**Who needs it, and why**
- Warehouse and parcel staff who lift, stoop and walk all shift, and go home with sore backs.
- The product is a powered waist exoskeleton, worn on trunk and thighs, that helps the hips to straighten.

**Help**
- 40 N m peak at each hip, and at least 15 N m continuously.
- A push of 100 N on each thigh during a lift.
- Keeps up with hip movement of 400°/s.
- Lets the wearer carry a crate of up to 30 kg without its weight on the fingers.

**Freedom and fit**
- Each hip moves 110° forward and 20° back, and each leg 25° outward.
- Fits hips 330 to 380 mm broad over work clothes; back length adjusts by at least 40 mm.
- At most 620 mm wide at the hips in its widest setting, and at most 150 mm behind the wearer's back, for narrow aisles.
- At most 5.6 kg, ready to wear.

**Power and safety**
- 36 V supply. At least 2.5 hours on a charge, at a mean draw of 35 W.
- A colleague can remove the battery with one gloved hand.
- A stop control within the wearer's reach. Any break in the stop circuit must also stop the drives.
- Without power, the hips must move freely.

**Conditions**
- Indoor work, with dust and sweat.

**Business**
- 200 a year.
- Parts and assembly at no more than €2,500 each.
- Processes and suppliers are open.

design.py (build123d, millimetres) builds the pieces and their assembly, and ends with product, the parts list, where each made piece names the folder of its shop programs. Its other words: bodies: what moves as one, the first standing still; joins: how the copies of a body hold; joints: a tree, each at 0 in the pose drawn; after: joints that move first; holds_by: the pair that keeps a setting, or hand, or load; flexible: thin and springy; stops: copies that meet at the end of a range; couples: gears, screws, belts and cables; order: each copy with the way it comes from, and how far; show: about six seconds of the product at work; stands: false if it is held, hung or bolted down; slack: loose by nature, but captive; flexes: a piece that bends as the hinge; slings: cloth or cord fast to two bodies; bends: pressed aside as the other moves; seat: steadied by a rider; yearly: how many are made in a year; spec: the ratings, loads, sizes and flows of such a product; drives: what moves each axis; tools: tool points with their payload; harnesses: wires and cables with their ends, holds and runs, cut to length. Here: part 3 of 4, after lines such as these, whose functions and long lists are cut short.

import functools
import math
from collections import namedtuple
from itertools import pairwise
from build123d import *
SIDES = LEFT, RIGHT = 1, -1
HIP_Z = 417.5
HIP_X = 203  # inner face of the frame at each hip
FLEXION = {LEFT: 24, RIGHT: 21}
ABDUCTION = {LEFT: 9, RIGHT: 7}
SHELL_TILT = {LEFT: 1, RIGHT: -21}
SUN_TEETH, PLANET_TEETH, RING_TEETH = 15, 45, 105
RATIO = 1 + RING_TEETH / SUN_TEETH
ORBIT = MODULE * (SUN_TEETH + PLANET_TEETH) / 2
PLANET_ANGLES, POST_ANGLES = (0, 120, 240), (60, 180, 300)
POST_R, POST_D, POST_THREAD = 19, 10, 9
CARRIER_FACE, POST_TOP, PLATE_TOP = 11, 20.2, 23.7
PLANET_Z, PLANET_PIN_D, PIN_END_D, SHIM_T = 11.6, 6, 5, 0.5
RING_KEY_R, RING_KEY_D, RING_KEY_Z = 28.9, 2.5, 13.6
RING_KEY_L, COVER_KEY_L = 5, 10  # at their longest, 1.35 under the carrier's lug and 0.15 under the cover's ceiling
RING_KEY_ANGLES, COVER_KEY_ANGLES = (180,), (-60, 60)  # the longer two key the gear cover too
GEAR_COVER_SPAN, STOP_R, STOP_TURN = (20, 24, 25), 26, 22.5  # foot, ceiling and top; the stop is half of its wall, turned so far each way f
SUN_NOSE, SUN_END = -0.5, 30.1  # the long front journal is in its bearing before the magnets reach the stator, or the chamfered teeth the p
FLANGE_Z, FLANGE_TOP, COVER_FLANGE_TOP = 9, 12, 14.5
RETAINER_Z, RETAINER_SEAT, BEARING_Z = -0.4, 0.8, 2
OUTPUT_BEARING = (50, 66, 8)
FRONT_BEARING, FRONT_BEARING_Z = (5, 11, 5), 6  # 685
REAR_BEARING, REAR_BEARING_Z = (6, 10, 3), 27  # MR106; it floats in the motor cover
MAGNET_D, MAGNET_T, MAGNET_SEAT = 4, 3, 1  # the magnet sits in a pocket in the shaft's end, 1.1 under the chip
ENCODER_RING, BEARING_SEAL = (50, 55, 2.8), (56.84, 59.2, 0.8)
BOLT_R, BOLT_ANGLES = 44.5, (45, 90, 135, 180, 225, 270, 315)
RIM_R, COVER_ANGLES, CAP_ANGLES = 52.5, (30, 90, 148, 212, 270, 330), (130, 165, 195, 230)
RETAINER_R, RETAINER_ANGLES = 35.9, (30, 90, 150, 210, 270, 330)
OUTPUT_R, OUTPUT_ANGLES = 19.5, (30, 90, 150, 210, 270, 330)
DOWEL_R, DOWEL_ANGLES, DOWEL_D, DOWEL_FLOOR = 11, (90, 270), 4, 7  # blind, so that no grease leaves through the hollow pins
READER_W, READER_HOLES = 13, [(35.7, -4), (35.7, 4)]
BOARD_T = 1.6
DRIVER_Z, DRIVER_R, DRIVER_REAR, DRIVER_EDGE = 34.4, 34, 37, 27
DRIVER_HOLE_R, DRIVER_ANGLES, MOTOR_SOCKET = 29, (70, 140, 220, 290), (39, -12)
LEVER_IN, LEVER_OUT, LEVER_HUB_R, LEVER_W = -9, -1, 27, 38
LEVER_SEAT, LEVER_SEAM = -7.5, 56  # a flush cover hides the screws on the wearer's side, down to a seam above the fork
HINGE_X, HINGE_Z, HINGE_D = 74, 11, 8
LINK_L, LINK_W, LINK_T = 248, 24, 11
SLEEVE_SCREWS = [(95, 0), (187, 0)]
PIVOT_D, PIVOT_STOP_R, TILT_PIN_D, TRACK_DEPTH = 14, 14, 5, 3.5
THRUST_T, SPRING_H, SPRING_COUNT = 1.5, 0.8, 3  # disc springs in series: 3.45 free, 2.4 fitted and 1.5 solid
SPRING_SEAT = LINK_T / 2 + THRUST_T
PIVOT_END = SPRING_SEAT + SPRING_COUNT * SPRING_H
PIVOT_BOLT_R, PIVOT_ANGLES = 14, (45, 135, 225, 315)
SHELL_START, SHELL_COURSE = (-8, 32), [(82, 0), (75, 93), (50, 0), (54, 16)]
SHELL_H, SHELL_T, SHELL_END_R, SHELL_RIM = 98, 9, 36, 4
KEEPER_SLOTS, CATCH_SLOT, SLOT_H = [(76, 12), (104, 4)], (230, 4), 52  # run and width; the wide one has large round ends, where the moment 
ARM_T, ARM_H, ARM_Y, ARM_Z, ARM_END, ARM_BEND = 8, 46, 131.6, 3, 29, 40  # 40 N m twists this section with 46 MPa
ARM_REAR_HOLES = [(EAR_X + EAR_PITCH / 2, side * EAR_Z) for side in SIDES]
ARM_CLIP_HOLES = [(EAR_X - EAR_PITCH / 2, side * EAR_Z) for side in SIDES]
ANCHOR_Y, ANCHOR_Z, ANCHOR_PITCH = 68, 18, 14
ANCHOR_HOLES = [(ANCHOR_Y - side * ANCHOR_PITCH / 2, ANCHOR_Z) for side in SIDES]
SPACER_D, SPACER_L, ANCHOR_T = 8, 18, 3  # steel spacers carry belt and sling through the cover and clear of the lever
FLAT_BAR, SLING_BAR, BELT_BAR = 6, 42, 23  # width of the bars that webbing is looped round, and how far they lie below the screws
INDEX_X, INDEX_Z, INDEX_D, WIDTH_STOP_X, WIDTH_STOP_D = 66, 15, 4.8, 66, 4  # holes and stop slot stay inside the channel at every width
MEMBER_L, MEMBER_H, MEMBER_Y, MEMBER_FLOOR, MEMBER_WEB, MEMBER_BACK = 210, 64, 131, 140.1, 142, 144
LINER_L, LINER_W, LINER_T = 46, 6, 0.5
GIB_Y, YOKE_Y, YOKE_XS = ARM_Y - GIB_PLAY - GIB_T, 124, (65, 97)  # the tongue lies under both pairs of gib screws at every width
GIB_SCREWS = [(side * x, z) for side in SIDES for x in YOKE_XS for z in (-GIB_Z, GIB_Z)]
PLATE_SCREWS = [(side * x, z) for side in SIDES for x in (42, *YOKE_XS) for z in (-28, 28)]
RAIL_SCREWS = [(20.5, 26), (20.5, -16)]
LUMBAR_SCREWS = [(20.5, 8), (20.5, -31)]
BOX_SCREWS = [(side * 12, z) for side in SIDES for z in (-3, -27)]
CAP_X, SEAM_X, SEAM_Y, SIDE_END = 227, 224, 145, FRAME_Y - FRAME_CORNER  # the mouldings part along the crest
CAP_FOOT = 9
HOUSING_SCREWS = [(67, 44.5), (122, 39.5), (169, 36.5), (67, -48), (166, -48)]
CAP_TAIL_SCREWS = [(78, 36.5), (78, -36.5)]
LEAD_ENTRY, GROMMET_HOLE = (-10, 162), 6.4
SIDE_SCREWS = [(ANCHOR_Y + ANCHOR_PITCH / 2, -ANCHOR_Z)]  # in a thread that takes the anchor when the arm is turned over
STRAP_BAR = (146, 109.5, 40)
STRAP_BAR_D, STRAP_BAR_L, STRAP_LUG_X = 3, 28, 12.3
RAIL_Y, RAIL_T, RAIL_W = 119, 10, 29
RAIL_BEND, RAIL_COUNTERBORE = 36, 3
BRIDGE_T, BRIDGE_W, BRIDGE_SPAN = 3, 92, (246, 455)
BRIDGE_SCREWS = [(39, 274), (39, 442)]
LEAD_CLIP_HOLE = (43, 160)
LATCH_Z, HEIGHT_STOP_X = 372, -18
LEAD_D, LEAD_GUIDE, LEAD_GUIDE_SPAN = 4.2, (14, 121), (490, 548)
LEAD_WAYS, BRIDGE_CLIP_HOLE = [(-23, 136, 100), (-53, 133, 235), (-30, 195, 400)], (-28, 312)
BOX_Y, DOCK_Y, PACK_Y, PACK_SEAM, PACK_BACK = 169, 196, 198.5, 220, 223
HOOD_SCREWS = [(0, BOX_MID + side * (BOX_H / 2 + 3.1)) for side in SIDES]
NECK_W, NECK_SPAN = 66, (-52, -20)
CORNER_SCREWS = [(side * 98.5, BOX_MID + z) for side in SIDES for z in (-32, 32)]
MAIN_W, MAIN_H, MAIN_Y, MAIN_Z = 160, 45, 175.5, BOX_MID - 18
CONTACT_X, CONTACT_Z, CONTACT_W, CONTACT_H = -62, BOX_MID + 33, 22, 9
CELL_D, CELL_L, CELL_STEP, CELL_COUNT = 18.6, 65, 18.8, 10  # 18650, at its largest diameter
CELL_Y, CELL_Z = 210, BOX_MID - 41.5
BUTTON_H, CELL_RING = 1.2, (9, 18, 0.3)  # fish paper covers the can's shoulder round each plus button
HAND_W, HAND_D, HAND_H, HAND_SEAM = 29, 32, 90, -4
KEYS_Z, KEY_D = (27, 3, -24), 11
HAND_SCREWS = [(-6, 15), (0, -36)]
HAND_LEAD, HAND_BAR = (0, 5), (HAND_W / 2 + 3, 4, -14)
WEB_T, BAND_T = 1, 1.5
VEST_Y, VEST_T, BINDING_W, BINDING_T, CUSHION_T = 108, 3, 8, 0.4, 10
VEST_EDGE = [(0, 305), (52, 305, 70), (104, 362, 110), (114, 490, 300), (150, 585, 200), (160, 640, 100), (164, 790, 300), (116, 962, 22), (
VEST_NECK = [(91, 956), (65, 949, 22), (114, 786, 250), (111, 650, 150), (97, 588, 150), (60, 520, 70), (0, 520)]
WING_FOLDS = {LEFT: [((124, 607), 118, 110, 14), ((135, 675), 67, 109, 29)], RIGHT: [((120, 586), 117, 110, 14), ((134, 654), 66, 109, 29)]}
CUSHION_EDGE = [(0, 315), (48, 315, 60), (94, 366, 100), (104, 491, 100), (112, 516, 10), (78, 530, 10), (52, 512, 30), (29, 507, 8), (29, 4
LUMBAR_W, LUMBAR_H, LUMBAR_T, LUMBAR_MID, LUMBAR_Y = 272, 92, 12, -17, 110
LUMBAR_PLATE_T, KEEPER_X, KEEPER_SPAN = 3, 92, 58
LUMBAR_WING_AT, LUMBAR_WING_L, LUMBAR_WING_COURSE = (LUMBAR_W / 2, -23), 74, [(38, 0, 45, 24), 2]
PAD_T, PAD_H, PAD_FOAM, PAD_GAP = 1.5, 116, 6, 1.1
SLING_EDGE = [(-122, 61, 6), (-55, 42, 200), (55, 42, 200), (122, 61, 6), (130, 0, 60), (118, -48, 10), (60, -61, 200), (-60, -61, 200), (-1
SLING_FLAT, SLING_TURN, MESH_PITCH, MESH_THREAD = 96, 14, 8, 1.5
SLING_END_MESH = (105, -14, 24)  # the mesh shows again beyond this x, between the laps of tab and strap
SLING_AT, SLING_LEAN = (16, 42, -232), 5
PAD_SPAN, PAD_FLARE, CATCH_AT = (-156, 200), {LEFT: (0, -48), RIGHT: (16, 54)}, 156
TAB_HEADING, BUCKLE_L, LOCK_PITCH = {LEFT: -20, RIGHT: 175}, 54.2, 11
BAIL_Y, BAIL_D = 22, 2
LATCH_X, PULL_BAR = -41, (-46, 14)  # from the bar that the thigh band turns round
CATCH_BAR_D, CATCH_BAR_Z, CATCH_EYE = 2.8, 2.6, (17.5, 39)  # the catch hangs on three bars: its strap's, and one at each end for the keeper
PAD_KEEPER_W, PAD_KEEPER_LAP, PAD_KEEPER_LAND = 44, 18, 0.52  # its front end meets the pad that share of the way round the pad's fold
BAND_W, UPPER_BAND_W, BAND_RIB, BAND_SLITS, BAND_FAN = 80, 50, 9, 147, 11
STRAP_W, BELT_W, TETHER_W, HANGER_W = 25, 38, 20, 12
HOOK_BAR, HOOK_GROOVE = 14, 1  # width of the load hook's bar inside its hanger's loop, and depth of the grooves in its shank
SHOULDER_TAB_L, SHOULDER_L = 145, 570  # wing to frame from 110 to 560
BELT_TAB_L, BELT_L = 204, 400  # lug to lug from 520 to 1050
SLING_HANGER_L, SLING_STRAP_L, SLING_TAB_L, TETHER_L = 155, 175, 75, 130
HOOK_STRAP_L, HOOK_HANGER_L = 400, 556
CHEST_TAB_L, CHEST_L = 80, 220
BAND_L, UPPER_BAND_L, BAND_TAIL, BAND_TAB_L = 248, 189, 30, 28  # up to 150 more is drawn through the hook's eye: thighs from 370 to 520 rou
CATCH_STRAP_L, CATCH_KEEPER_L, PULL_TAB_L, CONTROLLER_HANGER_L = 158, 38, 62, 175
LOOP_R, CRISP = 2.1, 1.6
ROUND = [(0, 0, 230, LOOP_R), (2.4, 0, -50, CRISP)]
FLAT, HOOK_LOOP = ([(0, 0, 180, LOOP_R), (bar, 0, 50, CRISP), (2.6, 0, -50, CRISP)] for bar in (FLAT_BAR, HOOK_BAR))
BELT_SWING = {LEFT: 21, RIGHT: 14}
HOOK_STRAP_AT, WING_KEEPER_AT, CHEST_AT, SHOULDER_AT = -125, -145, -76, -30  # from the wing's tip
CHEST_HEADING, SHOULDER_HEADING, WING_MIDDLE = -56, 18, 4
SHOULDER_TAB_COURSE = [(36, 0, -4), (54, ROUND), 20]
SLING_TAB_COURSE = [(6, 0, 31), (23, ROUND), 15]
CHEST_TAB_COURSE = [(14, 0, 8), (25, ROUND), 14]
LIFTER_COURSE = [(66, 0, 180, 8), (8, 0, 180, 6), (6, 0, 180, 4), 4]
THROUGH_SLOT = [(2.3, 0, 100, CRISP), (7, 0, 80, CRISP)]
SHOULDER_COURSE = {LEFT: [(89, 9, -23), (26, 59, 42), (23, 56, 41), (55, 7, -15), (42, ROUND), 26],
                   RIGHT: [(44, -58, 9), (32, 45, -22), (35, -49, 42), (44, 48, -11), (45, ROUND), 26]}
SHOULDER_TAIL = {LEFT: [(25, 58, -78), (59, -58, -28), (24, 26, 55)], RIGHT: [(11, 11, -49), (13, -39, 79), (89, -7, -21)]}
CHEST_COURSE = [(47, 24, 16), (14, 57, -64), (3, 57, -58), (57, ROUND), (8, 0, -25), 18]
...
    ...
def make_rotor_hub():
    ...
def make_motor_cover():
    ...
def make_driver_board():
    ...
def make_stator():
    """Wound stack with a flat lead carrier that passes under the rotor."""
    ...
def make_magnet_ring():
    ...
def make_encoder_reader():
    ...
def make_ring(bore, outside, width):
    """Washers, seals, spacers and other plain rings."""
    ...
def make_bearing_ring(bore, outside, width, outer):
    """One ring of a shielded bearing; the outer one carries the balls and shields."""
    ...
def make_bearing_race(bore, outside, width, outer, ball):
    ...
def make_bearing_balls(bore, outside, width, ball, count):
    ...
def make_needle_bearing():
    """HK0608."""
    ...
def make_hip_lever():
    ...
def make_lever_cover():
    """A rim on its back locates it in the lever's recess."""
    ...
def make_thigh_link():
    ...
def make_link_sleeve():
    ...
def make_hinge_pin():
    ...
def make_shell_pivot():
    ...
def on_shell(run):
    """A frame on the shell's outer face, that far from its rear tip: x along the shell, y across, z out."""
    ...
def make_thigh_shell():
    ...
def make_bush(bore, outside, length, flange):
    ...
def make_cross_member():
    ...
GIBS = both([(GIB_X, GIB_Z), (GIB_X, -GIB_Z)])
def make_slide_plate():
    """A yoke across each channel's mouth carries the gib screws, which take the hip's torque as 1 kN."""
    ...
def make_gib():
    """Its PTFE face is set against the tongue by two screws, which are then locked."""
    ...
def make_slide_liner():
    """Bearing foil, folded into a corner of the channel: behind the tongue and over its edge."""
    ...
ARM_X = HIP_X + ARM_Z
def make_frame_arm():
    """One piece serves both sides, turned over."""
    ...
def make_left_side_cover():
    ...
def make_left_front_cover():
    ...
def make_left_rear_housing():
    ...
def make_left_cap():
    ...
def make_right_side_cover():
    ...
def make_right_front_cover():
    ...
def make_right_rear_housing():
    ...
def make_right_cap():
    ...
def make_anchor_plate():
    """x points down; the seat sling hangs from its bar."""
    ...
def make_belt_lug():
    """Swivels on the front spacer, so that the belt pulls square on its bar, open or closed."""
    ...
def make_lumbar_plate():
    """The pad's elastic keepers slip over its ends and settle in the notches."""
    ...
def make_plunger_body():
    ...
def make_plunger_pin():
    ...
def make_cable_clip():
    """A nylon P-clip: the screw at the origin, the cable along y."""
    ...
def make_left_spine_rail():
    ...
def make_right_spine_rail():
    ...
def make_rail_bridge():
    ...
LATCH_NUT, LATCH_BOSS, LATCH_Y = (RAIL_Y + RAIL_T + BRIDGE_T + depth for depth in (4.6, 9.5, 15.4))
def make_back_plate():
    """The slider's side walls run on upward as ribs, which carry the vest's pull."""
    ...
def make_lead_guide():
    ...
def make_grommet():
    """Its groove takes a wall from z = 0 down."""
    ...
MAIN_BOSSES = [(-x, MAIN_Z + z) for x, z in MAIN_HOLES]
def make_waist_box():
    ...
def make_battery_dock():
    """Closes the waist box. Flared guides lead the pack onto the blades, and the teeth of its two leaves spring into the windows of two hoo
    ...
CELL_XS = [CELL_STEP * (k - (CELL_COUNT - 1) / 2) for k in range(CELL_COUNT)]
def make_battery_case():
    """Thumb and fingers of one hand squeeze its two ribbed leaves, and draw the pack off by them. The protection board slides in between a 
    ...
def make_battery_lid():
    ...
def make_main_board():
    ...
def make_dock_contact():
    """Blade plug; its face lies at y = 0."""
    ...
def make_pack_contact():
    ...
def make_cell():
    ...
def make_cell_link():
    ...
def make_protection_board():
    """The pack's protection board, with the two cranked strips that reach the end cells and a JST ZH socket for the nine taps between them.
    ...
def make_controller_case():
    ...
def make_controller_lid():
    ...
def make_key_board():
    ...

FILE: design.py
def make_key():
    """A 6 x 6 tact switch with its round cap."""
    with BuildPart() as key:
        prism(oblong(0, 0, 6, 6), 0, 3.5)
        turned([(0, 3), (1.7, 3), (1.7, 6), (KEY_D / 2, 6), (KEY_D / 2, 11.6, 1), (0, 11.6)])
    return key.part


# ---- Screws, nuts and pins

def make_cap_screw(d, length):
    """ISO 4762."""
    r = {2: 1.9, 2.5: 2.25, 3: 2.75, 4: 3.5}[d]
    with BuildPart() as screw:
        turned([(0, -length), (d / 2, -length), (d / 2, 0), (r, 0), (r, d, 0.1 * d), (0, d)])
        pocket(hexagon(0.78 * d), 0.45 * d, d)
    return screw.part


def make_button_screw(d, length):
    """ISO 7380."""
    r = {2.5: 2.35, 3: 2.85, 4: 3.8, 5: 4.75, 6: 5.25}[d]
    with BuildPart() as screw:
        turned([(0, -length), (d / 2, -length), (d / 2, 0), (r, 0), (r, 0.1 * d), (0.6 * r, 0.55 * d, 0.4 * d), (0, 0.55 * d)])
        pocket(hexagon(0.62 * d), 0.15 * d, d)
    return screw.part


def make_sunk_screw(d, length):
    """ISO 10642."""
    with BuildPart() as screw:
        turned([(0, -length), (d / 2, -length), (d / 2, -0.62 * d), (1.12 * d, 0), (0, 0)])
        pocket(hexagon(0.62 * d), -0.44 * d, 0)
    return screw.part


def make_set_screw(d, length):
    """ISO 4026."""
    with BuildPart() as screw:
        turned([(0, -length), (0.38 * d, -length), (d / 2, 0.12 * d - length), (d / 2, 0), (0, 0)])
        pocket(hexagon(0.5 * d), -0.4 * d, 0)
    return screw.part


def make_tapping_screw(d, length):
    with BuildPart() as screw:
        turned([(0, -length), (0.1 * d, -length), (d / 2, 0.8 * d - length), (d / 2, 0), (0.95 * d, 0), (0.95 * d, 0.83 * d, 0.45 * d), (0, 0.83 * d)])
        pocket([oblong(0, 0, d, 0.22 * d), oblong(0, 0, 0.22 * d, d)], 0.4 * d, d)
    return screw.part


def make_spring_pin(d, length):
    """ISO 8752, drawn as it sits; it is 0.5 larger when free."""
    with BuildPart() as pin:
        turned([(0.3 * d, 0), (0.45 * d, 0), (0.505 * d, 0.7), (0.505 * d, length - 0.7), (0.45 * d, length), (0.3 * d, length)])
        pocket(oblong(d / 2, 0, d, 0.1 * d), 0, length)
    return pin.part


def make_disc_spring():
    """DIN 2093 C 20: 1.15 high when free."""
    low, high = -0.02, SPRING_H + 0.02
    with BuildPart() as spring:
        turned([(5.1, high - 0.5), (10, low), (10, low + 0.5), (5.1, high)])
    return spring.part


def make_nut(d, flats, height):
    with BuildPart() as nut:
        prism(hexagon(flats) - disc(d), 0, height)
    return nut.part


def make_pin(d, length):
    with BuildPart() as pin:
        bosses([(0, 0)], d, 0, length)
        chamfer(pin.edges().filter_by(GeomType.CIRCLE), 0.06 * d)
    return pin.part


def make_e_clip():
    """DIN 6799, 6."""
    with BuildPart() as clip:
        prism(disc(12) - disc(6), 0, 0.7)
        pocket(outline([(0, -2.6), (7, -3.4), (7, 3.4), (0, 2.6)]), 0, 0.7)
    return clip.part


# ---- Places of the moving groups, from the point between the hips

DRIVE = {s: Plane((s * HIP_X, 0, 0), (0, 1, 0), (s, 0, 0)).location for s in SIDES}
SWING = {s: -s * (90 + FLEXION[s]) for s in SIDES}
OUTPUT = {s: DRIVE[s] * Rot(0, 0, SWING[s]) for s in SIDES}
ROTOR = {s: DRIVE[s] * Rot(0, 0, RATIO * SWING[s]) for s in SIDES}

PLANETS = {s: [OUTPUT[s] * Rot(0, 0, a) * Pos(ORBIT, 0, PLANET_Z) * Rot(0, 0, -SWING[s] * RING_TEETH / PLANET_TEETH) for a in PLANET_ANGLES] for s in SIDES}
HINGE = {s: OUTPUT[s] * Pos(HINGE_X, 0, HINGE_Z) for s in SIDES}
LINK = {s: HINGE[s] * Rot(0, -ABDUCTION[s], 0) for s in SIDES}
PIVOT = {s: LINK[s] * Pos(LINK_L, 0, 0) * Rot(0, 0, -s * SHELL_TILT[s]) for s in SIDES}
CUFF = {s: PIVOT[s] * Plane((0, 0, 0), (0, 0, 1), (-s, 0, 0)).location for s in SIDES}


# ---- Textiles: each cut_ function gives the flat cut and its folds

VEST = Plane.XZ.offset(-VEST_Y).location
WINGS = {s: [fold_at((s * x, z), 90 + s * (heading - 90), angle, radius, 64) for (x, z), heading, angle, radius in WING_FOLDS[s]] for s in SIDES}
WING_TIP = {s: beyond(VEST, WINGS[s]) * Pos(s * VEST_NECK[0][0], VEST_NECK[0][1], -VEST_T / 2) * Rot(0, 0, 90 + s * 14) * Rot(180, 0, 0) for s in SIDES}
SLING = Pos(SLING_AT) * Plane.XZ.location * Rot(0, 0, SLING_LEAN)
SLING_FOLDS = {s: [fold_at((s * SLING_FLAT, 0), 90 - s * 90, SLING_TURN, 20, 70)] for s in SIDES}
PAD = {s: CUFF[s] * on_shell(SHELL_COURSE[0][0] + SHELL_COURSE[1][0]) * Pos(0, 0, -SHELL_T - PAD_GAP - PAD_T / 2) for s in SIDES}
PAD_FRONT = {s: [fold_at((50, 0), 0, -16, 182, 70), fold_at((120, 0), *PAD_FLARE[s], 17, 62)] for s in SIDES}
PAD_REAR = [fold_at((-2, 0), 180, -101, 25, 70)]
PAD_TAIL = {s: beyond(PAD[s], PAD_REAR) * Pos(PAD_SPAN[0], 0, PAD_T / 2) * Rot(0, 0, 180) for s in SIDES}
THIGH_CATCH = {s: beyond(PAD[s], PAD_FRONT[s]) * Pos(CATCH_AT, 0, PAD_T / 2) for s in SIDES}
ANCHOR = {s: Plane((s * (ARM_X - SPACER_L), ANCHOR_Y, ANCHOR_Z), (0, 0, -1), (-s, 0, 0)).location for s in SIDES}
LUG = {s: ANCHOR[s] * Pos(0, s * ANCHOR_PITCH / 2, -ANCHOR_T) * Rot(0, 0, s * BELT_SWING[s]) for s in SIDES}
SLING_FOOT = {s: beyond(SLING, SLING_FOLDS[s]) * Pos(s * 119, -32, WEB_T) * Rot(0, 0, TAB_HEADING[s]) for s in SIDES}
HAND = Pos(199, 24, 333) * Rot(0, 3, 6)
MID = WEB_T / 2
MIDDLE_BAR = Pos(-LOCK_PITCH, 0) * Rot(0, 0, 180)  # of a ladder lock, from the bar that it is sewn on by


def on_wing(s, run, heading=0):
    """Where a strap is sewn to a wing; it rises a little, to pass over the binding."""
    return WING_TIP[s] * Pos(run, 0, MID) * Rot(0, 0, s * heading) * Rot(0, -1, 0) * Pos(0, 0, BINDING_T / 2)


def cut_vest():
    return Cloth(outline(whole(VEST_EDGE[:-1] + VEST_NECK[1:])), VEST_T, VEST, list(WINGS.values()))


def make_vest_binding():
    """Tape, folded over the vest's edge and stitched through it."""
    vest = cut_vest()
    outer, inner = (vest.flat.outer_wire().offset_2d(by) for by in (BINDING_T, -BINDING_W))
    return draped(vest._replace(flat=Face(outer, [inner]), thick=VEST_T + 2 * BINDING_T), vest)


def cut_back_cushion():
    return Cloth(outline(whole(CUSHION_EDGE)), CUSHION_T, VEST * Pos(0, 0, (VEST_T + CUSHION_T) / 2), [])


def cut_lumbar_pad():
    return Cloth(oblong(0, LUMBAR_MID, LUMBAR_W, LUMBAR_H, 24), 2, across("y", LUMBAR_Y - 1).location, [])


def cut_lumbar_cushion():
    return Cloth(oblong(0, LUMBAR_MID, LUMBAR_W - 12, LUMBAR_H - 12, 18), LUMBAR_T - 2, across("y", LUMBAR_Y - LUMBAR_T / 2 - 1).location, [])


def cut_lumbar_keeper():
    """Elastic, sewn to the pad's back at both ends."""
    course = [(KEEPER_SPAN / 2, 0, -60, CRISP), (1.6, 0, 60, CRISP), 11]
    return webbing(Location(), TETHER_W, 2 * folded(course, 1, TETHER_W)[1], course, course)


def cut_shoulder_tab():
    return webbing(Location(), TETHER_W, SHOULDER_TAB_L, SHOULDER_TAB_COURSE)


SHOULDER_TAB = {s: on_wing(s, SHOULDER_AT, SHOULDER_HEADING) for s in SIDES}
SHOULDER_LOCK = {s: SHOULDER_TAB[s] * bar_in(cut_shoulder_tab()) for s in SIDES}


def cut_shoulder_strap(s):
    return looped(SHOULDER_LOCK[s] * MIDDLE_BAR, ROUND, TETHER_W, SHOULDER_L, SHOULDER_COURSE[s], SHOULDER_TAIL[s])


def cut_chest_tab():
    return webbing(on_wing(LEFT, CHEST_AT, CHEST_HEADING), TETHER_W, CHEST_TAB_L, CHEST_TAB_COURSE)


def cut_chest_strap():
    return webbing(on_wing(RIGHT, CHEST_AT, CHEST_HEADING), TETHER_W, CHEST_L, CHEST_COURSE)


def cut_hook_strap(s):
    return webbing(WING_TIP[s] * Pos(HOOK_STRAP_AT, s * WING_MIDDLE, MID), STRAP_W, HOOK_STRAP_L, HOOK_STRAP_COURSE[s])


HOOK_LOCK = {s: bar_in(cut_hook_strap(s)) for s in SIDES}


def cut_hook_hanger(s):
    return looped(HOOK_LOCK[s] * MIDDLE_BAR, ROUND, STRAP_W, HOOK_HANGER_L, HOOK_HANGER_COURSE[s], HOOK_HANGER_TAIL[s])


def cut_wing_keeper():
    course = [(STRAP_W / 2, 0, -6), 4]
    return webbing(Location(), TETHER_W, 35, course, course)


def cut_belt_tab(s):
    return looped(LUG[s] * Pos(BELT_BAR, 0), FLAT, BELT_W, BELT_TAB_L, BELT_TAB_COURSE[s])


BELT_LOCK = {s: bar_in(cut_belt_tab(s)) * Rot(180, 0, 0) for s in SIDES}


def cut_belt(s):
    """Half of the waist belt, open."""
    return looped(BELT_LOCK[s] * MIDDLE_BAR, ROUND, BELT_W, BELT_L, BELT_COURSE[s], BELT_TAIL[s])


def cut_sling_hanger(s):
    return looped(ANCHOR[s] * Pos(SLING_BAR, 0, ANCHOR_T / 2), FLAT, STRAP_W, SLING_HANGER_L, SLING_HANGER_COURSE[s])


SLING_LOCK = {s: bar_in(cut_sling_hanger(s)) for s in SIDES}


def cut_sling_strap(s):
    return looped(SLING_LOCK[s] * MIDDLE_BAR, ROUND, STRAP_W, SLING_STRAP_L, SLING_STRAP_COURSE[s], SLING_STRAP_TAIL[s])


def cut_sling_tab():
    return webbing(Location(), TETHER_W, SLING_TAB_L, SLING_TAB_COURSE)


TETHER_SOCKET = {s: SLING_FOOT[s] * bar_in(cut_sling_tab()) for s in SIDES}
TETHER_PLUG = {s: TETHER_SOCKET[s] * Pos(-BUCKLE_L, 0) * Rot(0, 180, 0) for s in SIDES}


def cut_sling_tether(s):
    return looped(TETHER_PLUG[s], ROUND, TETHER_W, TETHER_L, TETHER_COURSE[s], TETHER_TAIL[s])


def cut_seat_sling():
    edge = outline(SLING_EDGE)
    field, rise = Face(edge.outer_wire().offset_2d(-MESH_PITCH)), MESH_PITCH * math.sqrt(3) / 2
    cells = [((i + j % 2 / 2) * MESH_PITCH, j * rise) for j in range(-8, 8) for i in range(-15, 16 - j % 2)]
    cells = [(x, y) for x, y in cells if abs(x) <= SLING_FLAT - MESH_PITCH or abs(x) > SLING_END_MESH[0] and SLING_END_MESH[1] < y < SLING_END_MESH[2]]
    mesh = [hexagon(MESH_PITCH - MESH_THREAD, x, y, 30).outer_wire() for x, y in cells if field.is_inside((x, y, 0))]
    return Cloth(Face(edge.outer_wire(), mesh), WEB_T, SLING, list(SLING_FOLDS.values()))


def cut_sling_band():
    band = outline([(-124, 16), (-55, 3, 200), (55, 3, 200), (124, 16), (124, -10), (55, -23, 200), (-55, -23, 200), (-124, -10)])
    return layer(Cloth(None, WEB_T, SLING, list(SLING_FOLDS.values())), band, WEB_T, -1)


def cut_thigh_pad(s):
    return Cloth(oblong(sum(PAD_SPAN) / 2, 0, PAD_SPAN[1] - PAD_SPAN[0], PAD_H, 12), PAD_T, PAD[s], [PAD_FRONT[s], PAD_REAR])


def cut_thigh_cushion(s):
    return layer(cut_thigh_pad(s), oblong(sum(PAD_SPAN) / 2 + 10, 0, PAD_SPAN[1] - PAD_SPAN[0] - 36, PAD_H - 6, 10), PAD_FOAM, -1)


def ribbed(length, width, plain, slit=BAND_SLITS):
    """Elastic banding from x = 0 back, open between its ribs behind a plain end."""
    count = round(width / BAND_RIB) - 1
    slits = [oblong(-plain - slit / 2, BAND_RIB * (k - (count - 1) / 2), slit, 1.6) for k in range(count)]
    return oblong(-length / 2, 0, length, width).cut(*slits).face()


def cut_lumbar_wing():
    """Ribbed elastic, sewn behind each end of the lumbar pad; it lines the frame's corner."""
    end = folded(LUMBAR_WING_COURSE, 1, BELT_W)[1]
    return webbing(Location(), BELT_W, LUMBAR_WING_L, LUMBAR_WING_COURSE)._replace(flat=Pos(end, 0) * ribbed(LUMBAR_WING_L, BELT_W, 23, 34))


BAND_END = {s: folded(BAND_COURSE[s], 1, BAND_W)[1] for s in SIDES}


def cut_thigh_band(s):
    """Doubles back through the hook's eye, and is tightened by its tail."""
    band = webbing(PAD_TAIL[s] * Pos(0, -s * 14, BAND_T / 2), BAND_W, BAND_L, BAND_COURSE[s], thick=BAND_T)
    return band._replace(flat=Pos(BAND_END[s], 0) * ribbed(BAND_L, BAND_W, BAND_TAIL + 26))


def cut_upper_band(s):
    """Lies on the thigh band, and fans out from the buckle to the pad's upper corner."""
    band = cut_thigh_band(s)
    *folds, eye, _, _ = band.chains[0]
    return layer(band._replace(chains=[folds]), Pos(eye.at.X - 11, s * 14) * Rot(0, 0, -s * BAND_FAN) * ribbed(UPPER_BAND_L, UPPER_BAND_W, 4), BAND_T, 1)


def cut_band_tab():
    # Hook tape under the band's tail; it grips anywhere on the plush outer faces of bands and pad
    return Cloth(oblong(10 + BAND_TAB_L / 2, 0, BAND_TAB_L, BAND_W, 3), BAND_T, Pos(0, 0, 2 * BAND_T - EYE_LOOP_R), [])


HOOKS = {s: bar_in(cut_thigh_band(s), EYE_LOOP_R) for s in SIDES}


def cut_catch_strap(s):
    """From the pad, through the slot and over the shell's tip, to a loop round the catch's bar."""
    start = CUFF[s] * on_shell(CATCH_SLOT[0] + 5) * Pos(0, 0, -SHELL_T - PAD_GAP / 2) * Rot(0, 0, 180)
    return webbing(start, BELT_W, CATCH_STRAP_L, THROUGH_SLOT + CATCH_COURSE[s], [(0.5, 0, -7, 184)])


def cut_catch_keeper():
    """Looped round a bar at the catch's end; both its ends are sewn to the pad."""
    return looped(Location(), ROUND, TETHER_W, CATCH_KEEPER_L, [15])


def cut_pad_keeper():
    """Holds the pad in the shell's corner: out through one slot, over the two collars and in through the other. Both ends lap on the pad."""
    def meets(place, y):
        return spot(place, (y - place.position.Y) / Plane(place).x_dir.Y, 0)

    pad, fold, lift = CUFF[LEFT].inverse() * PAD[LEFT], PAD_REAR[0], Pos(0, 0, PAD_T / 2 + MID)
    rear, front = (on_shell(run).position.Y - side * (width / 2 - 1.2) for side, (run, width) in zip(SIDES, KEEPER_SLOTS))
    tail, bridge = beyond(pad, PAD_REAR) * lift, on_shell(KEEPER_SLOTS[1][0] - 12) * Pos(0, 0, MID)
    land = pad * folding(fold, PAD_KEEPER_LAND) * Pos(fold.at + fold.way * allowance(fold) * PAD_KEEPER_LAND) * lift
    corners = [meets(tail, rear + PAD_KEEPER_LAP), meets(tail, rear), meets(bridge, rear), meets(bridge, front), meets(land, front), land.position]
    start = Plane(tail).shift_origin(corners[0])
    course = through([start.to_local_coords(corner) for corner in corners]) + [(0, 0, -30, fold.radius + PAD_T / 2 + MID), 1]
    return webbing(start.location, PAD_KEEPER_W, math.ceil(folded(course, 1, PAD_KEEPER_W)[1]), course)


def cut_lifter_strap():
    return webbing(WING_TIP[RIGHT] * Pos(-182, -2, MID) * Rot(0, 0, 168), TETHER_W, 150, LIFTER_COURSE)


def cut_controller_hanger():
    return looped(HAND * Plane(HAND_BAR, (0, 0, 1), (1, 0, 0)).location, FLAT, HANGER_W, CONTROLLER_HANGER_L, CONTROLLER_COURSE)


def cut_pull_tab():
    return looped(Rot(0, 0, 180), ROUND, 15, PULL_TAB_L, [38])


def strap_bars(strap, *places):
    bosses([(x, 0) for x in places], STRAP_BAR_D + 0.1, -strap / 2 - 1, strap / 2 + 1, "y")


def nose(strap, x):
    """The bar that a loaded strap pinches its own tail against."""
    prism(oblong(x, 1.5, 6, 4, 0.5), -strap / 2 - 1, strap / 2 + 1, "y")


def cheeks(strap, section):
    for side in SIDES:
        prism(section, side * (strap / 2 + 0.5), side * (strap / 2 + 3.5), "y")


def make_ladder_lock(strap):
    """Sewn on by the bar at its origin; the running strap turns round the middle bar and leaves under the nose."""
    with BuildPart() as lock:
        cheeks(strap, oblong(-LOCK_PITCH, 0, 34, 8, 3))
        strap_bars(strap, 0, -LOCK_PITCH)
        nose(strap, -LOCK_PITCH - 8)
    return lock.part


def make_belt_slider():
    """The belt is woven over its end bars and under its middle one, so it stays where it is put; the tail is tucked under its bridge."""
    with BuildPart() as slider:
        cheeks(BELT_W, oblong(0, 4, 22, 8, 3))
        prism([oblong(k * 7.5, 1.5, 3, 2, 0.8) for k in (-1, 0, 1)] + [oblong(0, 6.8, 4, 2.2, 0.8)], -BELT_W / 2 - 1, BELT_W / 2 + 1, "y")
    return slider.part


def strap_eye(strap):
    """Opens a buckle's eye, and leaves its 3 mm bar at the origin."""
    pocket(oblong(5, 0, 20, strap + 1), -9, 9)
    strap_bars(strap, 0)


def make_load_hook():
    """Goes under a crate's rim or handle, and hangs its weight on the vest. The hanger is looped round the window's upper bar."""
    with BuildPart() as hook:
        prism(outline([(18, -28, 6), (18, 28, 6), (-26, 31, 8), (-40, 20, 6), (-68, 20), (-68, -20), (-40, -20, 6), (-26, -31, 8)]), -3, 3)
        prism(outline([(-62, -3), (-74, -3, 8), (-74, 19, 6), (-62, 20, 1.5), (-62, 16, 1.5), (-68, 15, 2), (-68, 3, 3), (-62, 3)]), -20, 20, "y")
        pocket(oblong(-13.5, 0, 26, 42, 5), -3, 3)
        for side in SIDES:
            pocket(oblong(HOOK_BAR / 2, 0, HOOK_BAR + 2, STRAP_W + 2), side * 1.5, side * 3)
        pocket(oblong(HOOK_BAR + 4.5, 0, 10, STRAP_W + 2), -3, 3)
        pocket([oblong(-46, y, 28, 5, 2) for y in (-10, 0, 10)], 3 - HOOK_GROOVE, 3)
        holes([(10, side * 22) for side in SIDES], 3, -3, 3)
    return hook.part


def make_buckle_socket(strap):
    with BuildPart() as socket:
        prism(oblong(-18, 0, 46, strap + 9, 4), -4.5, 4.5)
        pocket(oblong(-26, 0, 34, strap + 3), -3, 3)
        holes([(-24, side * (strap / 2 + 8)) for side in SIDES], 18, -5, 5)
        strap_eye(strap)
    return socket.part


def make_buckle_plug(strap):
    """With a ladder lock's nose, so that a strap can be drawn through it."""
    with BuildPart() as plug:
        prism(oblong(0, 0, 26, strap + 9, 4), -4.5, 4.5)
        prong = [(-12, -3), (-12, 1), (-24.3, 1), (-24.3, 4), (-41, -3, 1), (-38, -6), (-24, -3)]
        prism([outline([(p[0], side * (strap / 2 + p[1]), *p[2:]) for p in prong]) for side in SIDES] + [oblong(-24, 0, 26, 5)], -2.7, 2.7)
        strap_eye(strap)
        nose(strap, 8)
    return plug.part


def make_thigh_hook():
    """The band's end plate: an eye whose bar lies at the origin, and a wire bail that carries the latch bar with its slots for the pull tab."""
    half = BAND_W / 2 + 5
    with BuildPart() as hook:
        prism(outline([(5.6, -half, 5), (5.6, half, 5), (-8, half, 5), (-21, 24, 8), (-21, -24, 8), (-8, -half, 5)]), -2, 2)
        pocket(oblong(2, 0, 16, BAND_W + 2, 0.9), -2, 2)
        prism(oblong(1.7, 0, 7.4, 4, 1.95), -BAND_W / 2 - 1, BAND_W / 2 + 1, "y")
        bosses([(side * BAIL_Y, 0) for side in SIDES], BAIL_D, LATCH_X, -18, "x")
        prism(oblong(LATCH_X, 0, 13, 68, 2), -2.75, 2.75)
        pocket([oblong(LATCH_X + 3, side * 3, 2, 3) for side in SIDES], -half, half, "y")
        for y in (-PULL_BAR[1], PULL_BAR[1]):
            pocket(oblong(PULL_BAR[0], y, 9, 16), -3, 3)
            bosses([(PULL_BAR[0], 0)], STRAP_BAR_D + 0.1, y - 8.5, y + 8.5, "y")
        holes([(-13, 0)], 5, -2, 2)
        holes([(-17, side * BAIL_Y) for side in SIDES], 1.6, -2, -1.2)
    return hook.part


def make_thigh_catch():
    """The latch bar slides under its lip, and the bail's wires lie in its two notches. Its strap's bar lies over the origin."""
    x, y = CATCH_EYE
    with BuildPart() as catch:
        prism(outline([(-2, -25, 3), (3, -y - 2, 3), (32, -y - 2, 3), (32, y + 2, 3), (3, y + 2, 3), (-2, 25, 3)]), 0, 4.4)
        prism(outline([(11, 3), (32, 3), (32, 14, 3), (23, 14), (23, 12.5), (24.5, 11.5), (29, 11.5), (29, 5.5), (15, 5.5)]), -30, 30, "y")
        pocket([oblong(28, side * BAIL_Y, 12, BAIL_D + 2) for side in SIDES], 5.5, 14)
        pocket([oblong(0, 0, 11, BELT_W + 2)] + [oblong(x, side * y, TETHER_W + 2, 10) for side in SIDES], 0, 5)
        pocket([oblong(9.5, 0, 1.2, 56), oblong(7, 0, 6, 4)], 3.4, 5)
        pocket(oblong(21, 0, 15, 54, 2), 0, 2.5)
        bosses([(0, CATCH_BAR_Z)], CATCH_BAR_D, -BELT_W / 2 - 2, BELT_W / 2 + 2, "y")
        bosses([(side * y, CATCH_BAR_Z) for side in SIDES], STRAP_BAR_D + 0.1, x - TETHER_W / 2 - 2, x + TETHER_W / 2 + 2, "x")
    return catch.part


def make_vest():
    return draped(cut_vest())


def make_back_cushion():
    return draped(cut_back_cushion())


def make_lumbar_pad():
    return draped(cut_lumbar_pad())


def make_lumbar_cushion():
    return draped(cut_lumbar_cushion())


def make_chest_strap():
    return draped(cut_chest_strap())


def make_seat_sling():
    return draped(cut_seat_sling())


def make_sling_band():
    return draped(cut_sling_band())


def make_sling_tab():
    return draped(cut_sling_tab())


def make_lifter_strap():
    return draped(cut_lifter_strap())


def make_pad_keeper():
    return draped(cut_pad_keeper())


def make_catch_keeper():
    return draped(cut_catch_keeper())


def make_band_tab():
    return draped(cut_band_tab())


def make_controller_hanger():
    return draped(cut_controller_hanger())


def make_pull_tab():
    return draped(cut_pull_tab())


def make_lumbar_keeper():
    return draped(cut_lumbar_keeper())


def make_lumbar_wing():
    return draped(cut_lumbar_wing())


def make_shoulder_tab():
    return draped(cut_shoulder_tab())


def make_chest_tab():
    return draped(cut_chest_tab())


def make_wing_keeper():
    return draped(cut_wing_keeper())


def make_left_hook_strap():
    return draped(cut_hook_strap(LEFT))


def make_right_hook_strap():
    return draped(cut_hook_strap(RIGHT))


def make_left_hook_hanger():
    return draped(cut_hook_hanger(LEFT))


def make_right_hook_hanger():
    return draped(cut_hook_hanger(RIGHT))


def make_left_belt_tab():
    return draped(cut_belt_tab(LEFT))


def make_right_belt_tab():
    return draped(cut_belt_tab(RIGHT))


def make_left_sling_hanger():
    return draped(cut_sling_hanger(LEFT))


def make_right_sling_hanger():
    return draped(cut_sling_hanger(RIGHT))


def make_left_shoulder_strap():
    return draped(cut_shoulder_strap(LEFT))


def make_right_shoulder_strap():
    return draped(cut_shoulder_strap(RIGHT))


def make_left_belt():
    return draped(cut_belt(LEFT))


def make_right_belt():
    return draped(cut_belt(RIGHT))


def make_left_sling_strap():
    return draped(cut_sling_strap(LEFT))


def make_right_sling_strap():
    return draped(cut_sling_strap(RIGHT))


def make_left_sling_tether():
    return draped(cut_sling_tether(LEFT))


def make_right_sling_tether():
    return draped(cut_sling_tether(RIGHT))


def make_left_thigh_pad():
    return draped(cut_thigh_pad(LEFT))


def make_right_thigh_pad():
    return draped(cut_thigh_pad(RIGHT))


def make_left_thigh_cushion():
    return draped(cut_thigh_cushion(LEFT))


def make_right_thigh_cushion():
    return draped(cut_thigh_cushion(RIGHT))


def make_left_thigh_band():
    return draped(cut_thigh_band(LEFT))


def make_right_thigh_band():
    return draped(cut_thigh_band(RIGHT))


def make_left_upper_band():
    return draped(cut_upper_band(LEFT))


def make_right_upper_band():
    return draped(cut_upper_band(RIGHT))


def make_left_catch_strap():
    return draped(cut_catch_strap(LEFT))


def make_right_catch_strap():
    return draped(cut_catch_strap(RIGHT))


# ---- Assembly

HIPS = Pos(0, 0, HIP_Z)
HOME = [Location()]


def placed(piece, places):
    return [HIPS * place * piece for place in places]


def seats(points, level, axis="z", way=1):
    """Places on a face, with z along or against an axis."""
    return [Plane(across(axis, level).from_local_coords(p), z_dir=WAYS[axis] * way).location for p in points]


def on(frames, places=HOME):
    """The same places in the left frame and in the right one."""
    return [frames[s] * place for s in SIDES for place in places]


def inward(points, depth):
    """Screw seats on the frame's inner side faces."""
    return [place for s in SIDES for place in seats(points, s * (HIP_X + depth), "x", -s)]


PLUNGERS = seats(both([(INDEX_X, INDEX_Z)]), MEMBER_FLOOR + 15.1, "y") + seats([(0, LATCH_Z)], LATCH_Y, "y")
LOOM_CLIPS = {s: Plane((s * ARM_CLIP_HOLES[1][0], ARM_Y + ARM_T, ARM_CLIP_HOLES[1][1]), (0, 0, -1), (0, 1, 0)).location for s in SIDES}
LEAD_CLIP = Plane((-LEAD_CLIP_HOLE[0], RAIL_Y + RAIL_T, LEAD_CLIP_HOLE[1]), (-1, 0, 0), (0, 1, 0)).location
BRIDGE_CLIP = Plane((BRIDGE_CLIP_HOLE[0], RAIL_Y + RAIL_T + BRIDGE_T, BRIDGE_CLIP_HOLE[1]), (-1, 0, 0), (0, 1, 0)).location
MAIN_BOARD = Plane((0, MAIN_Y, MAIN_Z), (-1, 0, 0), (0, 1, 0)).location
KEY_FACE = HAND * across("y", HAND_SEAM).location
GROMMETS = [Pos(*LEAD_ENTRY, NECK_SPAN[1]), HAND * Pos(*HAND_LEAD, HAND_H / 2)]
GUIDE = Pos(*LEAD_GUIDE, LEAD_GUIDE_SPAN[0])
CELLS = [Pos(x, CELL_Y, CELL_Z + k % 2 * CELL_L) * Rot(k % 2 * 180, 0, 0) for k, x in enumerate(CELL_XS)]  # the first is the pack's plus end
PROTECTION = Pos(0, CELL_Y, CELL_Z + CELL_L)
CONTACT = Pos(CONTACT_X, PACK_Y, CONTACT_Z)

if __name__ == "__main__":
    planets = PLANETS[LEFT] + PLANETS[RIGHT]
    planet_pins = polar(ORBIT, PLANET_ANGLES)
    assembly = Compound(children=[
        HIPS * make_cross_member(),  # Cross member-1
        HIPS * make_slide_plate(),  # Slide plate-1
        *placed(make_cap_screw(4, 14), [seats([at], YOKE_Y if abs(at[0]) in YOKE_XS else RAIL_Y + RAIL_T, "y", -1)[0] for at in PLATE_SCREWS]),  # Plate screw
        *placed(make_slide_liner(), [Pos(s * (MEMBER_L - LINER_L) / 2, 0) * Rot(0, turn, 0) for s in SIDES for turn in (0, 180)]),  # Slide liner
        *placed(make_gib(), [Pos(x, GIB_Y, z) for x, z in GIBS]),  # Gib
        *placed(make_set_screw(5, 6), seats(GIB_SCREWS, GIB_Y - 6, "y", -1)),  # Gib screw
        *placed(make_button_screw(WIDTH_STOP_D, 8), seats(both([(WIDTH_STOP_X, 0)]), MEMBER_BACK, "y")),  # Width stop screw
        *placed(make_frame_arm(), [Location(), Rot(0, 180, 0)]),  # Frame arm
        *placed(make_plunger_body(), PLUNGERS),  # Plunger body
        *placed(make_plunger_pin(), PLUNGERS),  # Plunger pin
        *placed(make_nut(8, 13, 4), seats(both([(INDEX_X, INDEX_Z)]), MEMBER_BACK, "y") + [across("y", y).location * Pos(0, LATCH_Z) for y in (LATCH_NUT, LATCH_BOSS + 4)]),  # Plunger nut
        HIPS * make_left_side_cover(),  # Left side cover-1
        HIPS * make_right_side_cover(),  # Right side cover-1
        HIPS * make_left_front_cover(),  # Left front cover-1
        HIPS * make_right_front_cover(),  # Right front cover-1
        HIPS * make_left_rear_housing(),  # Left rear housing-1
        HIPS * make_right_rear_housing(),  # Right rear housing-1
        HIPS * make_left_cap(),  # Left cap-1
        HIPS * make_right_cap(),  # Right cap-1
        *placed(make_tapping_screw(2.9, 9.5), seats(both(HOUSING_SCREWS), SEAM_Y - 2.5, "y", -1)),  # Housing screw
        *placed(make_button_screw(3, 8), seats(both(ARM_REAR_HOLES), ARM_Y - 3, "y", -1)),  # Front cover screw
        *placed(make_button_screw(4, 8), inward(SIDE_SCREWS, 0)),  # Side cover screw
        *placed(make_tapping_screw(2.2, 16), inward(polar(RIM_R, CAP_ANGLES), FLANGE_Z - 2.5)),  # Cap rim screw

        *placed(make_tapping_screw(2.9, 9.5), inward(CAP_TAIL_SCREWS, CAP_FOOT - 2.5)),  # Cap tail screw
        *placed(make_pin(STRAP_BAR_D, STRAP_BAR_L), [seats([STRAP_BAR[1:]], s * (STRAP_BAR[0] - STRAP_BAR_L / 2), "x", s)[0] for s in SIDES]),  # Strap bar
        *placed(make_ring(4.3, SPACER_D, SPACER_L), inward(ANCHOR_HOLES, ARM_Z)),  # Anchor spacer
        *placed(make_belt_lug(), on(LUG)),  # Belt lug
        *placed(make_anchor_plate(), on(ANCHOR)),  # Anchor plate
        *placed(make_button_screw(4, 25), inward(ANCHOR_HOLES, ARM_Z - SPACER_L - ANCHOR_T)),  # Anchor screw
        *placed(make_cable_clip(), on(LOOM_CLIPS) + [LEAD_CLIP, BRIDGE_CLIP]),  # Cable clip
        *placed(make_button_screw(3, 6), [clip * Pos(0, 0, 2) for clip in on(LOOM_CLIPS) + [BRIDGE_CLIP]]),  # Clip screw
        *placed(make_drive_housing(), on(DRIVE)),  # Drive housing
        *placed(make_sunk_screw(4, 10), on(DRIVE, seats(polar(BOLT_R, BOLT_ANGLES), ARM_Z, "z", -1))),  # Drive screw
        *placed(make_ring_gear(), on(DRIVE)),  # Ring gear
        *placed(make_pin(RING_KEY_D, RING_KEY_L), on(DRIVE, seats(polar(RING_KEY_R, RING_KEY_ANGLES), RING_KEY_Z))),  # Ring key
        *placed(make_pin(RING_KEY_D, COVER_KEY_L), on(DRIVE, seats(polar(RING_KEY_R, COVER_KEY_ANGLES), RING_KEY_Z))),  # Cover key
        *placed(make_gear_cover(), [DRIVE[s] * Rot(0, 0, -s * STOP_TURN) for s in SIDES]),  # Gear cover
        *placed(make_stator(), on(DRIVE)),  # Stator
        *placed(make_bearing_race(*OUTPUT_BEARING, True, 4), on(DRIVE, [Pos(0, 0, BEARING_Z)])),  # Output bearing outer ring
        *placed(make_bearing_race(*OUTPUT_BEARING, False, 4), on(OUTPUT, [Pos(0, 0, BEARING_Z)])),  # Output bearing inner ring
        *placed(make_bearing_balls(*OUTPUT_BEARING, 4, 26), on(DRIVE, [Pos(0, 0, BEARING_Z)])),  # Output bearing balls
        *placed(make_ring(*BEARING_SEAL), on(DRIVE, [Pos(0, 0, BEARING_Z + z) for z in (0.3, 6.9)])),  # Output bearing seal
        *placed(make_bearing_retainer(), on(DRIVE)),  # Bearing retainer
        *placed(make_button_screw(2.5, 6), on(DRIVE, seats(polar(RETAINER_R, RETAINER_ANGLES), RETAINER_SEAT, "z", -1))),  # Retainer screw
        *placed(make_encoder_reader(), on(DRIVE)),  # Encoder reader
        *placed(make_cap_screw(2, 5), on(DRIVE, seats(READER_HOLES, BEARING_Z - 0.7, "z", -1))),  # Reader screw
        *placed(make_ring(*ENCODER_RING), on(OUTPUT, [Pos(0, 0, BEARING_Z - ENCODER_RING[2])])),  # Encoder ring
        *placed(make_planet_carrier(), on(OUTPUT)),  # Planet carrier
        *placed(make_carrier_plate(), [OUTPUT[LEFT] * Rot(0, 0, PLANET_ANGLES[2]), OUTPUT[RIGHT]]),  # Carrier plate
        *placed(make_sunk_screw(3, 10), on(OUTPUT, seats(polar(POST_R, POST_ANGLES), PLATE_TOP))),  # Carrier screw
        *placed(make_planet_pin(), on(OUTPUT, seats(planet_pins, 0))),  # Planet pin
        *placed(make_ring(PLANET_PIN_D + 0.1, 12, SHIM_T), on(OUTPUT, seats(planet_pins, CARRIER_FACE) + seats(planet_pins, POST_TOP - SHIM_T))),  # Planet shim
        *placed(make_planet_gear(), planets),  # Planet gear
        *placed(make_needle_bearing(), planets),  # Needle bearing
        *placed(make_sun_shaft(), on(ROTOR)),  # Sun shaft
        *placed(make_rotor_hub(), on(ROTOR)),  # Rotor hub
        *placed(make_magnet_ring(), on(ROTOR)),  # Magnet ring
        *placed(make_pin(MAGNET_D, MAGNET_T), on(ROTOR, [Pos(0, 0, SUN_END - MAGNET_SEAT)])),  # Encoder magnet
        *placed(make_bearing_ring(*FRONT_BEARING, True), on(OUTPUT, [Pos(0, 0, FRONT_BEARING_Z)])),  # Front bearing outer ring
        *placed(make_bearing_ring(*FRONT_BEARING, False), on(ROTOR, [Pos(0, 0, FRONT_BEARING_Z)])),  # Front bearing inner ring
        *placed(make_bearing_ring(*REAR_BEARING, True), on(DRIVE, [Pos(0, 0, REAR_BEARING_Z)])),  # Rear bearing outer ring
        *placed(make_bearing_ring(*REAR_BEARING, False), on(ROTOR, [Pos(0, 0, REAR_BEARING_Z)])),  # Rear bearing inner ring
        *placed(make_motor_cover(), on(DRIVE)),  # Motor cover
        *placed(make_cap_screw(2.5, 5), on(DRIVE, seats(polar(RIM_R, COVER_ANGLES), COVER_FLANGE_TOP))),  # Motor cover screw
        *placed(make_driver_board(), on(DRIVE, [Pos(0, 0, DRIVER_Z)])),  # Driver board
        *placed(make_button_screw(2.5, 5), on(DRIVE, seats(polar(DRIVER_HOLE_R, DRIVER_ANGLES), DRIVER_Z + BOARD_T))),  # Driver board screw
        *placed(make_hip_lever(), on(OUTPUT)),  # Hip lever
        *placed(make_sunk_screw(5, 16), on(OUTPUT, seats(polar(OUTPUT_R, OUTPUT_ANGLES), LEVER_SEAT, "z", -1))),  # Lever screw
        *placed(make_lever_cover(), on(OUTPUT)),  # Lever cover
        *placed(make_spring_pin(DOWEL_D, 14), on(OUTPUT, seats(polar(DOWEL_R, DOWEL_ANGLES), LEVER_SEAT + 0.3))),  # Lever dowel
        *placed(make_hinge_pin(), [HINGE[s] * Rot(-s * 90, 0, 0) for s in SIDES]),  # Hinge pin
        *placed(make_e_clip(), [HINGE[s] * Rot(-s * 90, 0, 0) * Pos(0, 0, LEVER_W / 2 + 0.15) for s in SIDES]),  # Hinge clip
        *placed(make_thigh_link(), on(LINK)),  # Thigh link
        *placed(make_bush(HINGE_D, HINGE_D + 2, 7.5, 15), on(LINK, [seats([(0, 0)], s * LINK_W / 2, "y", s)[0] for s in SIDES])),  # Hinge bush
        *placed(make_bush(PIVOT_D, PIVOT_D + 2, 11.5, 22), on(LINK, seats([(LINK_L, 0)], -LINK_T / 2, "z", -1))),  # Pivot bush
        *placed(make_link_sleeve(), on(LINK)),  # Link sleeve
        *placed(make_button_screw(3, 10), on(LINK, seats(SLEEVE_SCREWS, LINK_T / 2 + 3))),  # Sleeve screw
        *placed(make_shell_pivot(), on(PIVOT)),  # Shell pivot
        *placed(make_spring_pin(TILT_PIN_D, 10), on(PIVOT, [Pos(-PIVOT_STOP_R, 0, -12.6)])),  # Tilt pin
        *placed(make_ring(PIVOT_D + 0.1, 24, THRUST_T), on(PIVOT, [Pos(0, 0, LINK_T / 2)])),  # Thrust washer
        *placed(make_disc_spring(), on(PIVOT, [Pos(0, 0, SPRING_SEAT + (k + k % 2) * SPRING_H) * Rot(k % 2 * 180, 0, 0) for k in range(SPRING_COUNT)])),  # Disc spring
        *placed(make_ring(6.4, 18, 1.6), on(PIVOT, [Pos(0, 0, PIVOT_END)])),  # Pivot washer
        *placed(make_button_screw(6, 20), on(PIVOT, [Pos(0, 0, PIVOT_END + 1.6)])),  # Pivot screw
        *placed(make_thigh_shell(), on(CUFF)),  # Thigh shell
        *placed(make_sunk_screw(4, 10), on(PIVOT, seats(polar(PIVOT_BOLT_R, PIVOT_ANGLES), SHELL_START[0] - SHELL_T, "z", -1))),  # Shell screw
        HIPS * make_left_spine_rail(),  # Left spine rail-1
        HIPS * make_right_spine_rail(),  # Right spine rail-1
        *placed(make_button_screw(5, 20), seats(both(RAIL_SCREWS), RAIL_Y, "y", -1)),  # Rail screw
        HIPS * make_rail_bridge(),  # Rail bridge-1
        *placed(make_button_screw(3, 10), seats(both(BRIDGE_SCREWS), RAIL_Y + RAIL_COUNTERBORE, "y", -1)),  # Bridge screw
        HIPS * LEAD_CLIP * Pos(0, 0, RAIL_COUNTERBORE - RAIL_T) * Rot(180, 0, 0) * make_button_screw(3, 12),  # Lead clip screw-1
        HIPS * LEAD_CLIP * Pos(0, 0, 2) * make_nut(3, 5.5, 2.4),  # Lead clip nut-1
        HIPS * make_back_plate(),  # Back plate-1
        *placed(make_tapping_screw(4.2, 16), seats([(HEIGHT_STOP_X, LATCH_Z)], LATCH_BOSS, "y")),  # Height stop screw
        HIPS * GUIDE * make_lead_guide(),  # Lead guide-1
        *placed(make_grommet(), GROMMETS),  # Grommet
        HIPS * make_lumbar_plate(),  # Lumbar plate-1
        *placed(make_sunk_screw(4, 16), seats(both(LUMBAR_SCREWS), LUMBAR_Y, "y", -1)),  # Lumbar screw
        HIPS * make_waist_box(),  # Waist box-1
        *placed(make_button_screw(4, 12), seats(BOX_SCREWS, MEMBER_BACK + 4, "y")),  # Box screw
        HIPS * MAIN_BOARD * make_main_board(),  # Main board-1
        *placed(make_tapping_screw(2.2, 6.5), seats(MAIN_BOSSES, MAIN_Y + BOARD_T, "y")),  # Main board screw
        HIPS * make_battery_dock(),  # Battery dock-1
        *placed(make_tapping_screw(2.9, 9.5), seats(CORNER_SCREWS, DOCK_Y - 0.3, "y") + seats(HOOD_SCREWS, PACK_Y, "y")),  # Dock screw
        HIPS * CONTACT * make_dock_contact(),  # Dock contact-1
        HIPS * CONTACT * make_pack_contact(),  # Pack contact-1
        HIPS * make_battery_case(),  # Battery case-1
        HIPS * make_battery_lid(),  # Battery lid-1
        *placed(make_tapping_screw(2.9, 9.5), seats(CORNER_SCREWS, PACK_SEAM + 0.3, "y")),  # Battery screw
        *placed(make_cell(), CELLS),  # Cell
        *placed(make_ring(*CELL_RING), [cell * Pos(0, 0, CELL_L - BUTTON_H) for cell in CELLS]),  # Cell ring
        *placed(make_cell_link(), [Pos(x + CELL_STEP / 2, CELL_Y, CELL_Z + (CELL_L if k % 2 else -0.2)) for k, x in enumerate(CELL_XS[:-1])]),  # Cell link
        HIPS * PROTECTION * make_protection_board(),  # Protection board-1
        HIPS * HAND * make_controller_case(),  # Controller case-1
        HIPS * HAND * make_controller_lid(),  # Controller lid-1
        HIPS * KEY_FACE * make_key_board(),  # Key board-1
        HIPS * KEY_FACE * Pos(0, KEYS_Z[0], BOARD_T) * make_key(),  # Power key-1
        HIPS * KEY_FACE * Pos(0, KEYS_Z[1], BOARD_T) * make_key(),  # Stop key-1
        HIPS * KEY_FACE * Pos(0, KEYS_Z[2], BOARD_T) * make_key(),  # Mode key-1
        *placed(make_tapping_screw(2.2, 9.5), [HAND * p for p in seats(HAND_SCREWS, HAND_SEAM + 2, "y")]),  # Controller screw
        HIPS * make_vest(),  # Vest-1
        HIPS * make_vest_binding(),  # Vest binding-1
        HIPS * make_back_cushion(),  # Back cushion-1
        HIPS * make_lumbar_pad(),  # Lumbar pad-1
        HIPS * make_lumbar_cushion(),  # Lumbar cushion-1
        *placed(make_lumbar_keeper(), [Plane((s * KEEPER_X, LUMBAR_Y + LUMBAR_PLATE_T + MID, LUMBAR_MID), (0, 0, 1), (0, 1, 0)).location for s in SIDES]),  # Lumbar keeper
        *placed(make_lumbar_wing(), [Plane((x, LUMBAR_Y + MID, z), (x, 0, 0), (0, -1, 0)).location for x, z in both([LUMBAR_WING_AT])]),  # Lumbar wing
        *placed(make_shoulder_tab(), on(SHOULDER_TAB)),  # Shoulder tab
        *placed(make_ladder_lock(TETHER_W), on(SHOULDER_LOCK)),  # Shoulder ladder lock
        HIPS * make_left_shoulder_strap(),  # Left shoulder strap-1
        HIPS * make_right_shoulder_strap(),  # Right shoulder strap-1
        HIPS * make_lifter_strap(),  # Lifter strap-1
        HIPS * make_chest_tab(),  # Chest tab-1
        HIPS * make_chest_strap(),  # Chest strap-1
        HIPS * make_left_hook_strap(),  # Left hook strap-1
        HIPS * make_right_hook_strap(),  # Right hook strap-1
        *placed(make_wing_keeper(), [WING_TIP[s] * Pos(WING_KEEPER_AT, s * WING_MIDDLE, 3 * MID) * Rot(0, 0, 90) for s in SIDES]),  # Wing keeper
        *placed(make_ladder_lock(STRAP_W), on(HOOK_LOCK)),  # Hook ladder lock
        HIPS * make_left_hook_hanger(),  # Left hook hanger-1
        HIPS * make_right_hook_hanger(),  # Right hook hanger-1
        *placed(make_load_hook(), [bar_in(cut_hook_hanger(s)) for s in SIDES]),  # Load hook
        HIPS * make_controller_hanger(),  # Controller hanger-1
        HIPS * make_left_belt_tab(),  # Left belt tab-1
        HIPS * make_right_belt_tab(),  # Right belt tab-1
        *placed(make_ladder_lock(BELT_W), on(BELT_LOCK)),  # Belt ladder lock
        HIPS * make_left_belt(),  # Left belt-1
        HIPS * make_right_belt(),  # Right belt-1
        *placed(make_belt_slider(), [slider_on(cut_belt(s)) for s in SIDES]),  # Belt slider
        HIPS * bar_in(cut_belt(LEFT)) * make_buckle_socket(BELT_W),  # Belt socket-1
        HIPS * bar_in(cut_belt(RIGHT)) * make_buckle_plug(BELT_W),  # Belt plug-1
        HIPS * make_seat_sling(),  # Seat sling-1
        HIPS * make_sling_band(),  # Sling band-1
        HIPS * make_left_sling_hanger(),  # Left sling hanger-1
        HIPS * make_right_sling_hanger(),  # Right sling hanger-1
        *placed(make_ladder_lock(STRAP_W), on(SLING_LOCK)),  # Sling ladder lock
        HIPS * make_left_sling_strap(),  # Left sling strap-1
        HIPS * make_right_sling_strap(),  # Right sling strap-1
        HIPS * make_left_sling_tether(),  # Left sling tether-1
        HIPS * make_right_sling_tether(),  # Right sling tether-1
        *placed(make_sling_tab(), on(SLING_FOOT)),  # Sling tab
        *placed(make_buckle_socket(TETHER_W), on(TETHER_SOCKET) + [bar_in(cut_chest_tab())]),  # Buckle socket
        *placed(make_buckle_plug(TETHER_W), on(TETHER_PLUG) + [bar_in(cut_chest_strap())]),  # Buckle plug
        HIPS * make_left_thigh_pad(),  # Left thigh pad-1
        HIPS * make_right_thigh_pad(),  # Right thigh pad-1
        HIPS * make_left_thigh_cushion(),  # Left thigh cushion-1
        HIPS * make_right_thigh_cushion(),  # Right thigh cushion-1
        *placed(make_pad_keeper(), on(CUFF)),  # Pad keeper
        HIPS * make_left_thigh_band(),  # Left thigh band-1
        HIPS * make_right_thigh_band(),  # Right thigh band-1
        HIPS * make_left_upper_band(),  # Left upper band-1
        HIPS * make_right_upper_band(),  # Right upper band-1
        *placed(make_thigh_hook(), on(HOOKS)),  # Thigh hook
        *placed(make_band_tab(), on(HOOKS)),  # Band tab
        *placed(make_pull_tab(), [HOOKS[s] * Pos(PULL_BAR[0], -s * PULL_BAR[1]) for s in SIDES]),  # Pull tab
        *placed(make_thigh_catch(), on(THIGH_CATCH)),  # Thigh catch
        *placed(make_catch_keeper(), on(THIGH_CATCH, [Pos(CATCH_EYE[0], side * CATCH_EYE[1], CATCH_BAR_Z) * Rot(0, 0, side * 90) for side in SIDES])),  # Catch keeper
        HIPS * make_left_catch_strap(),  # Left catch strap-1
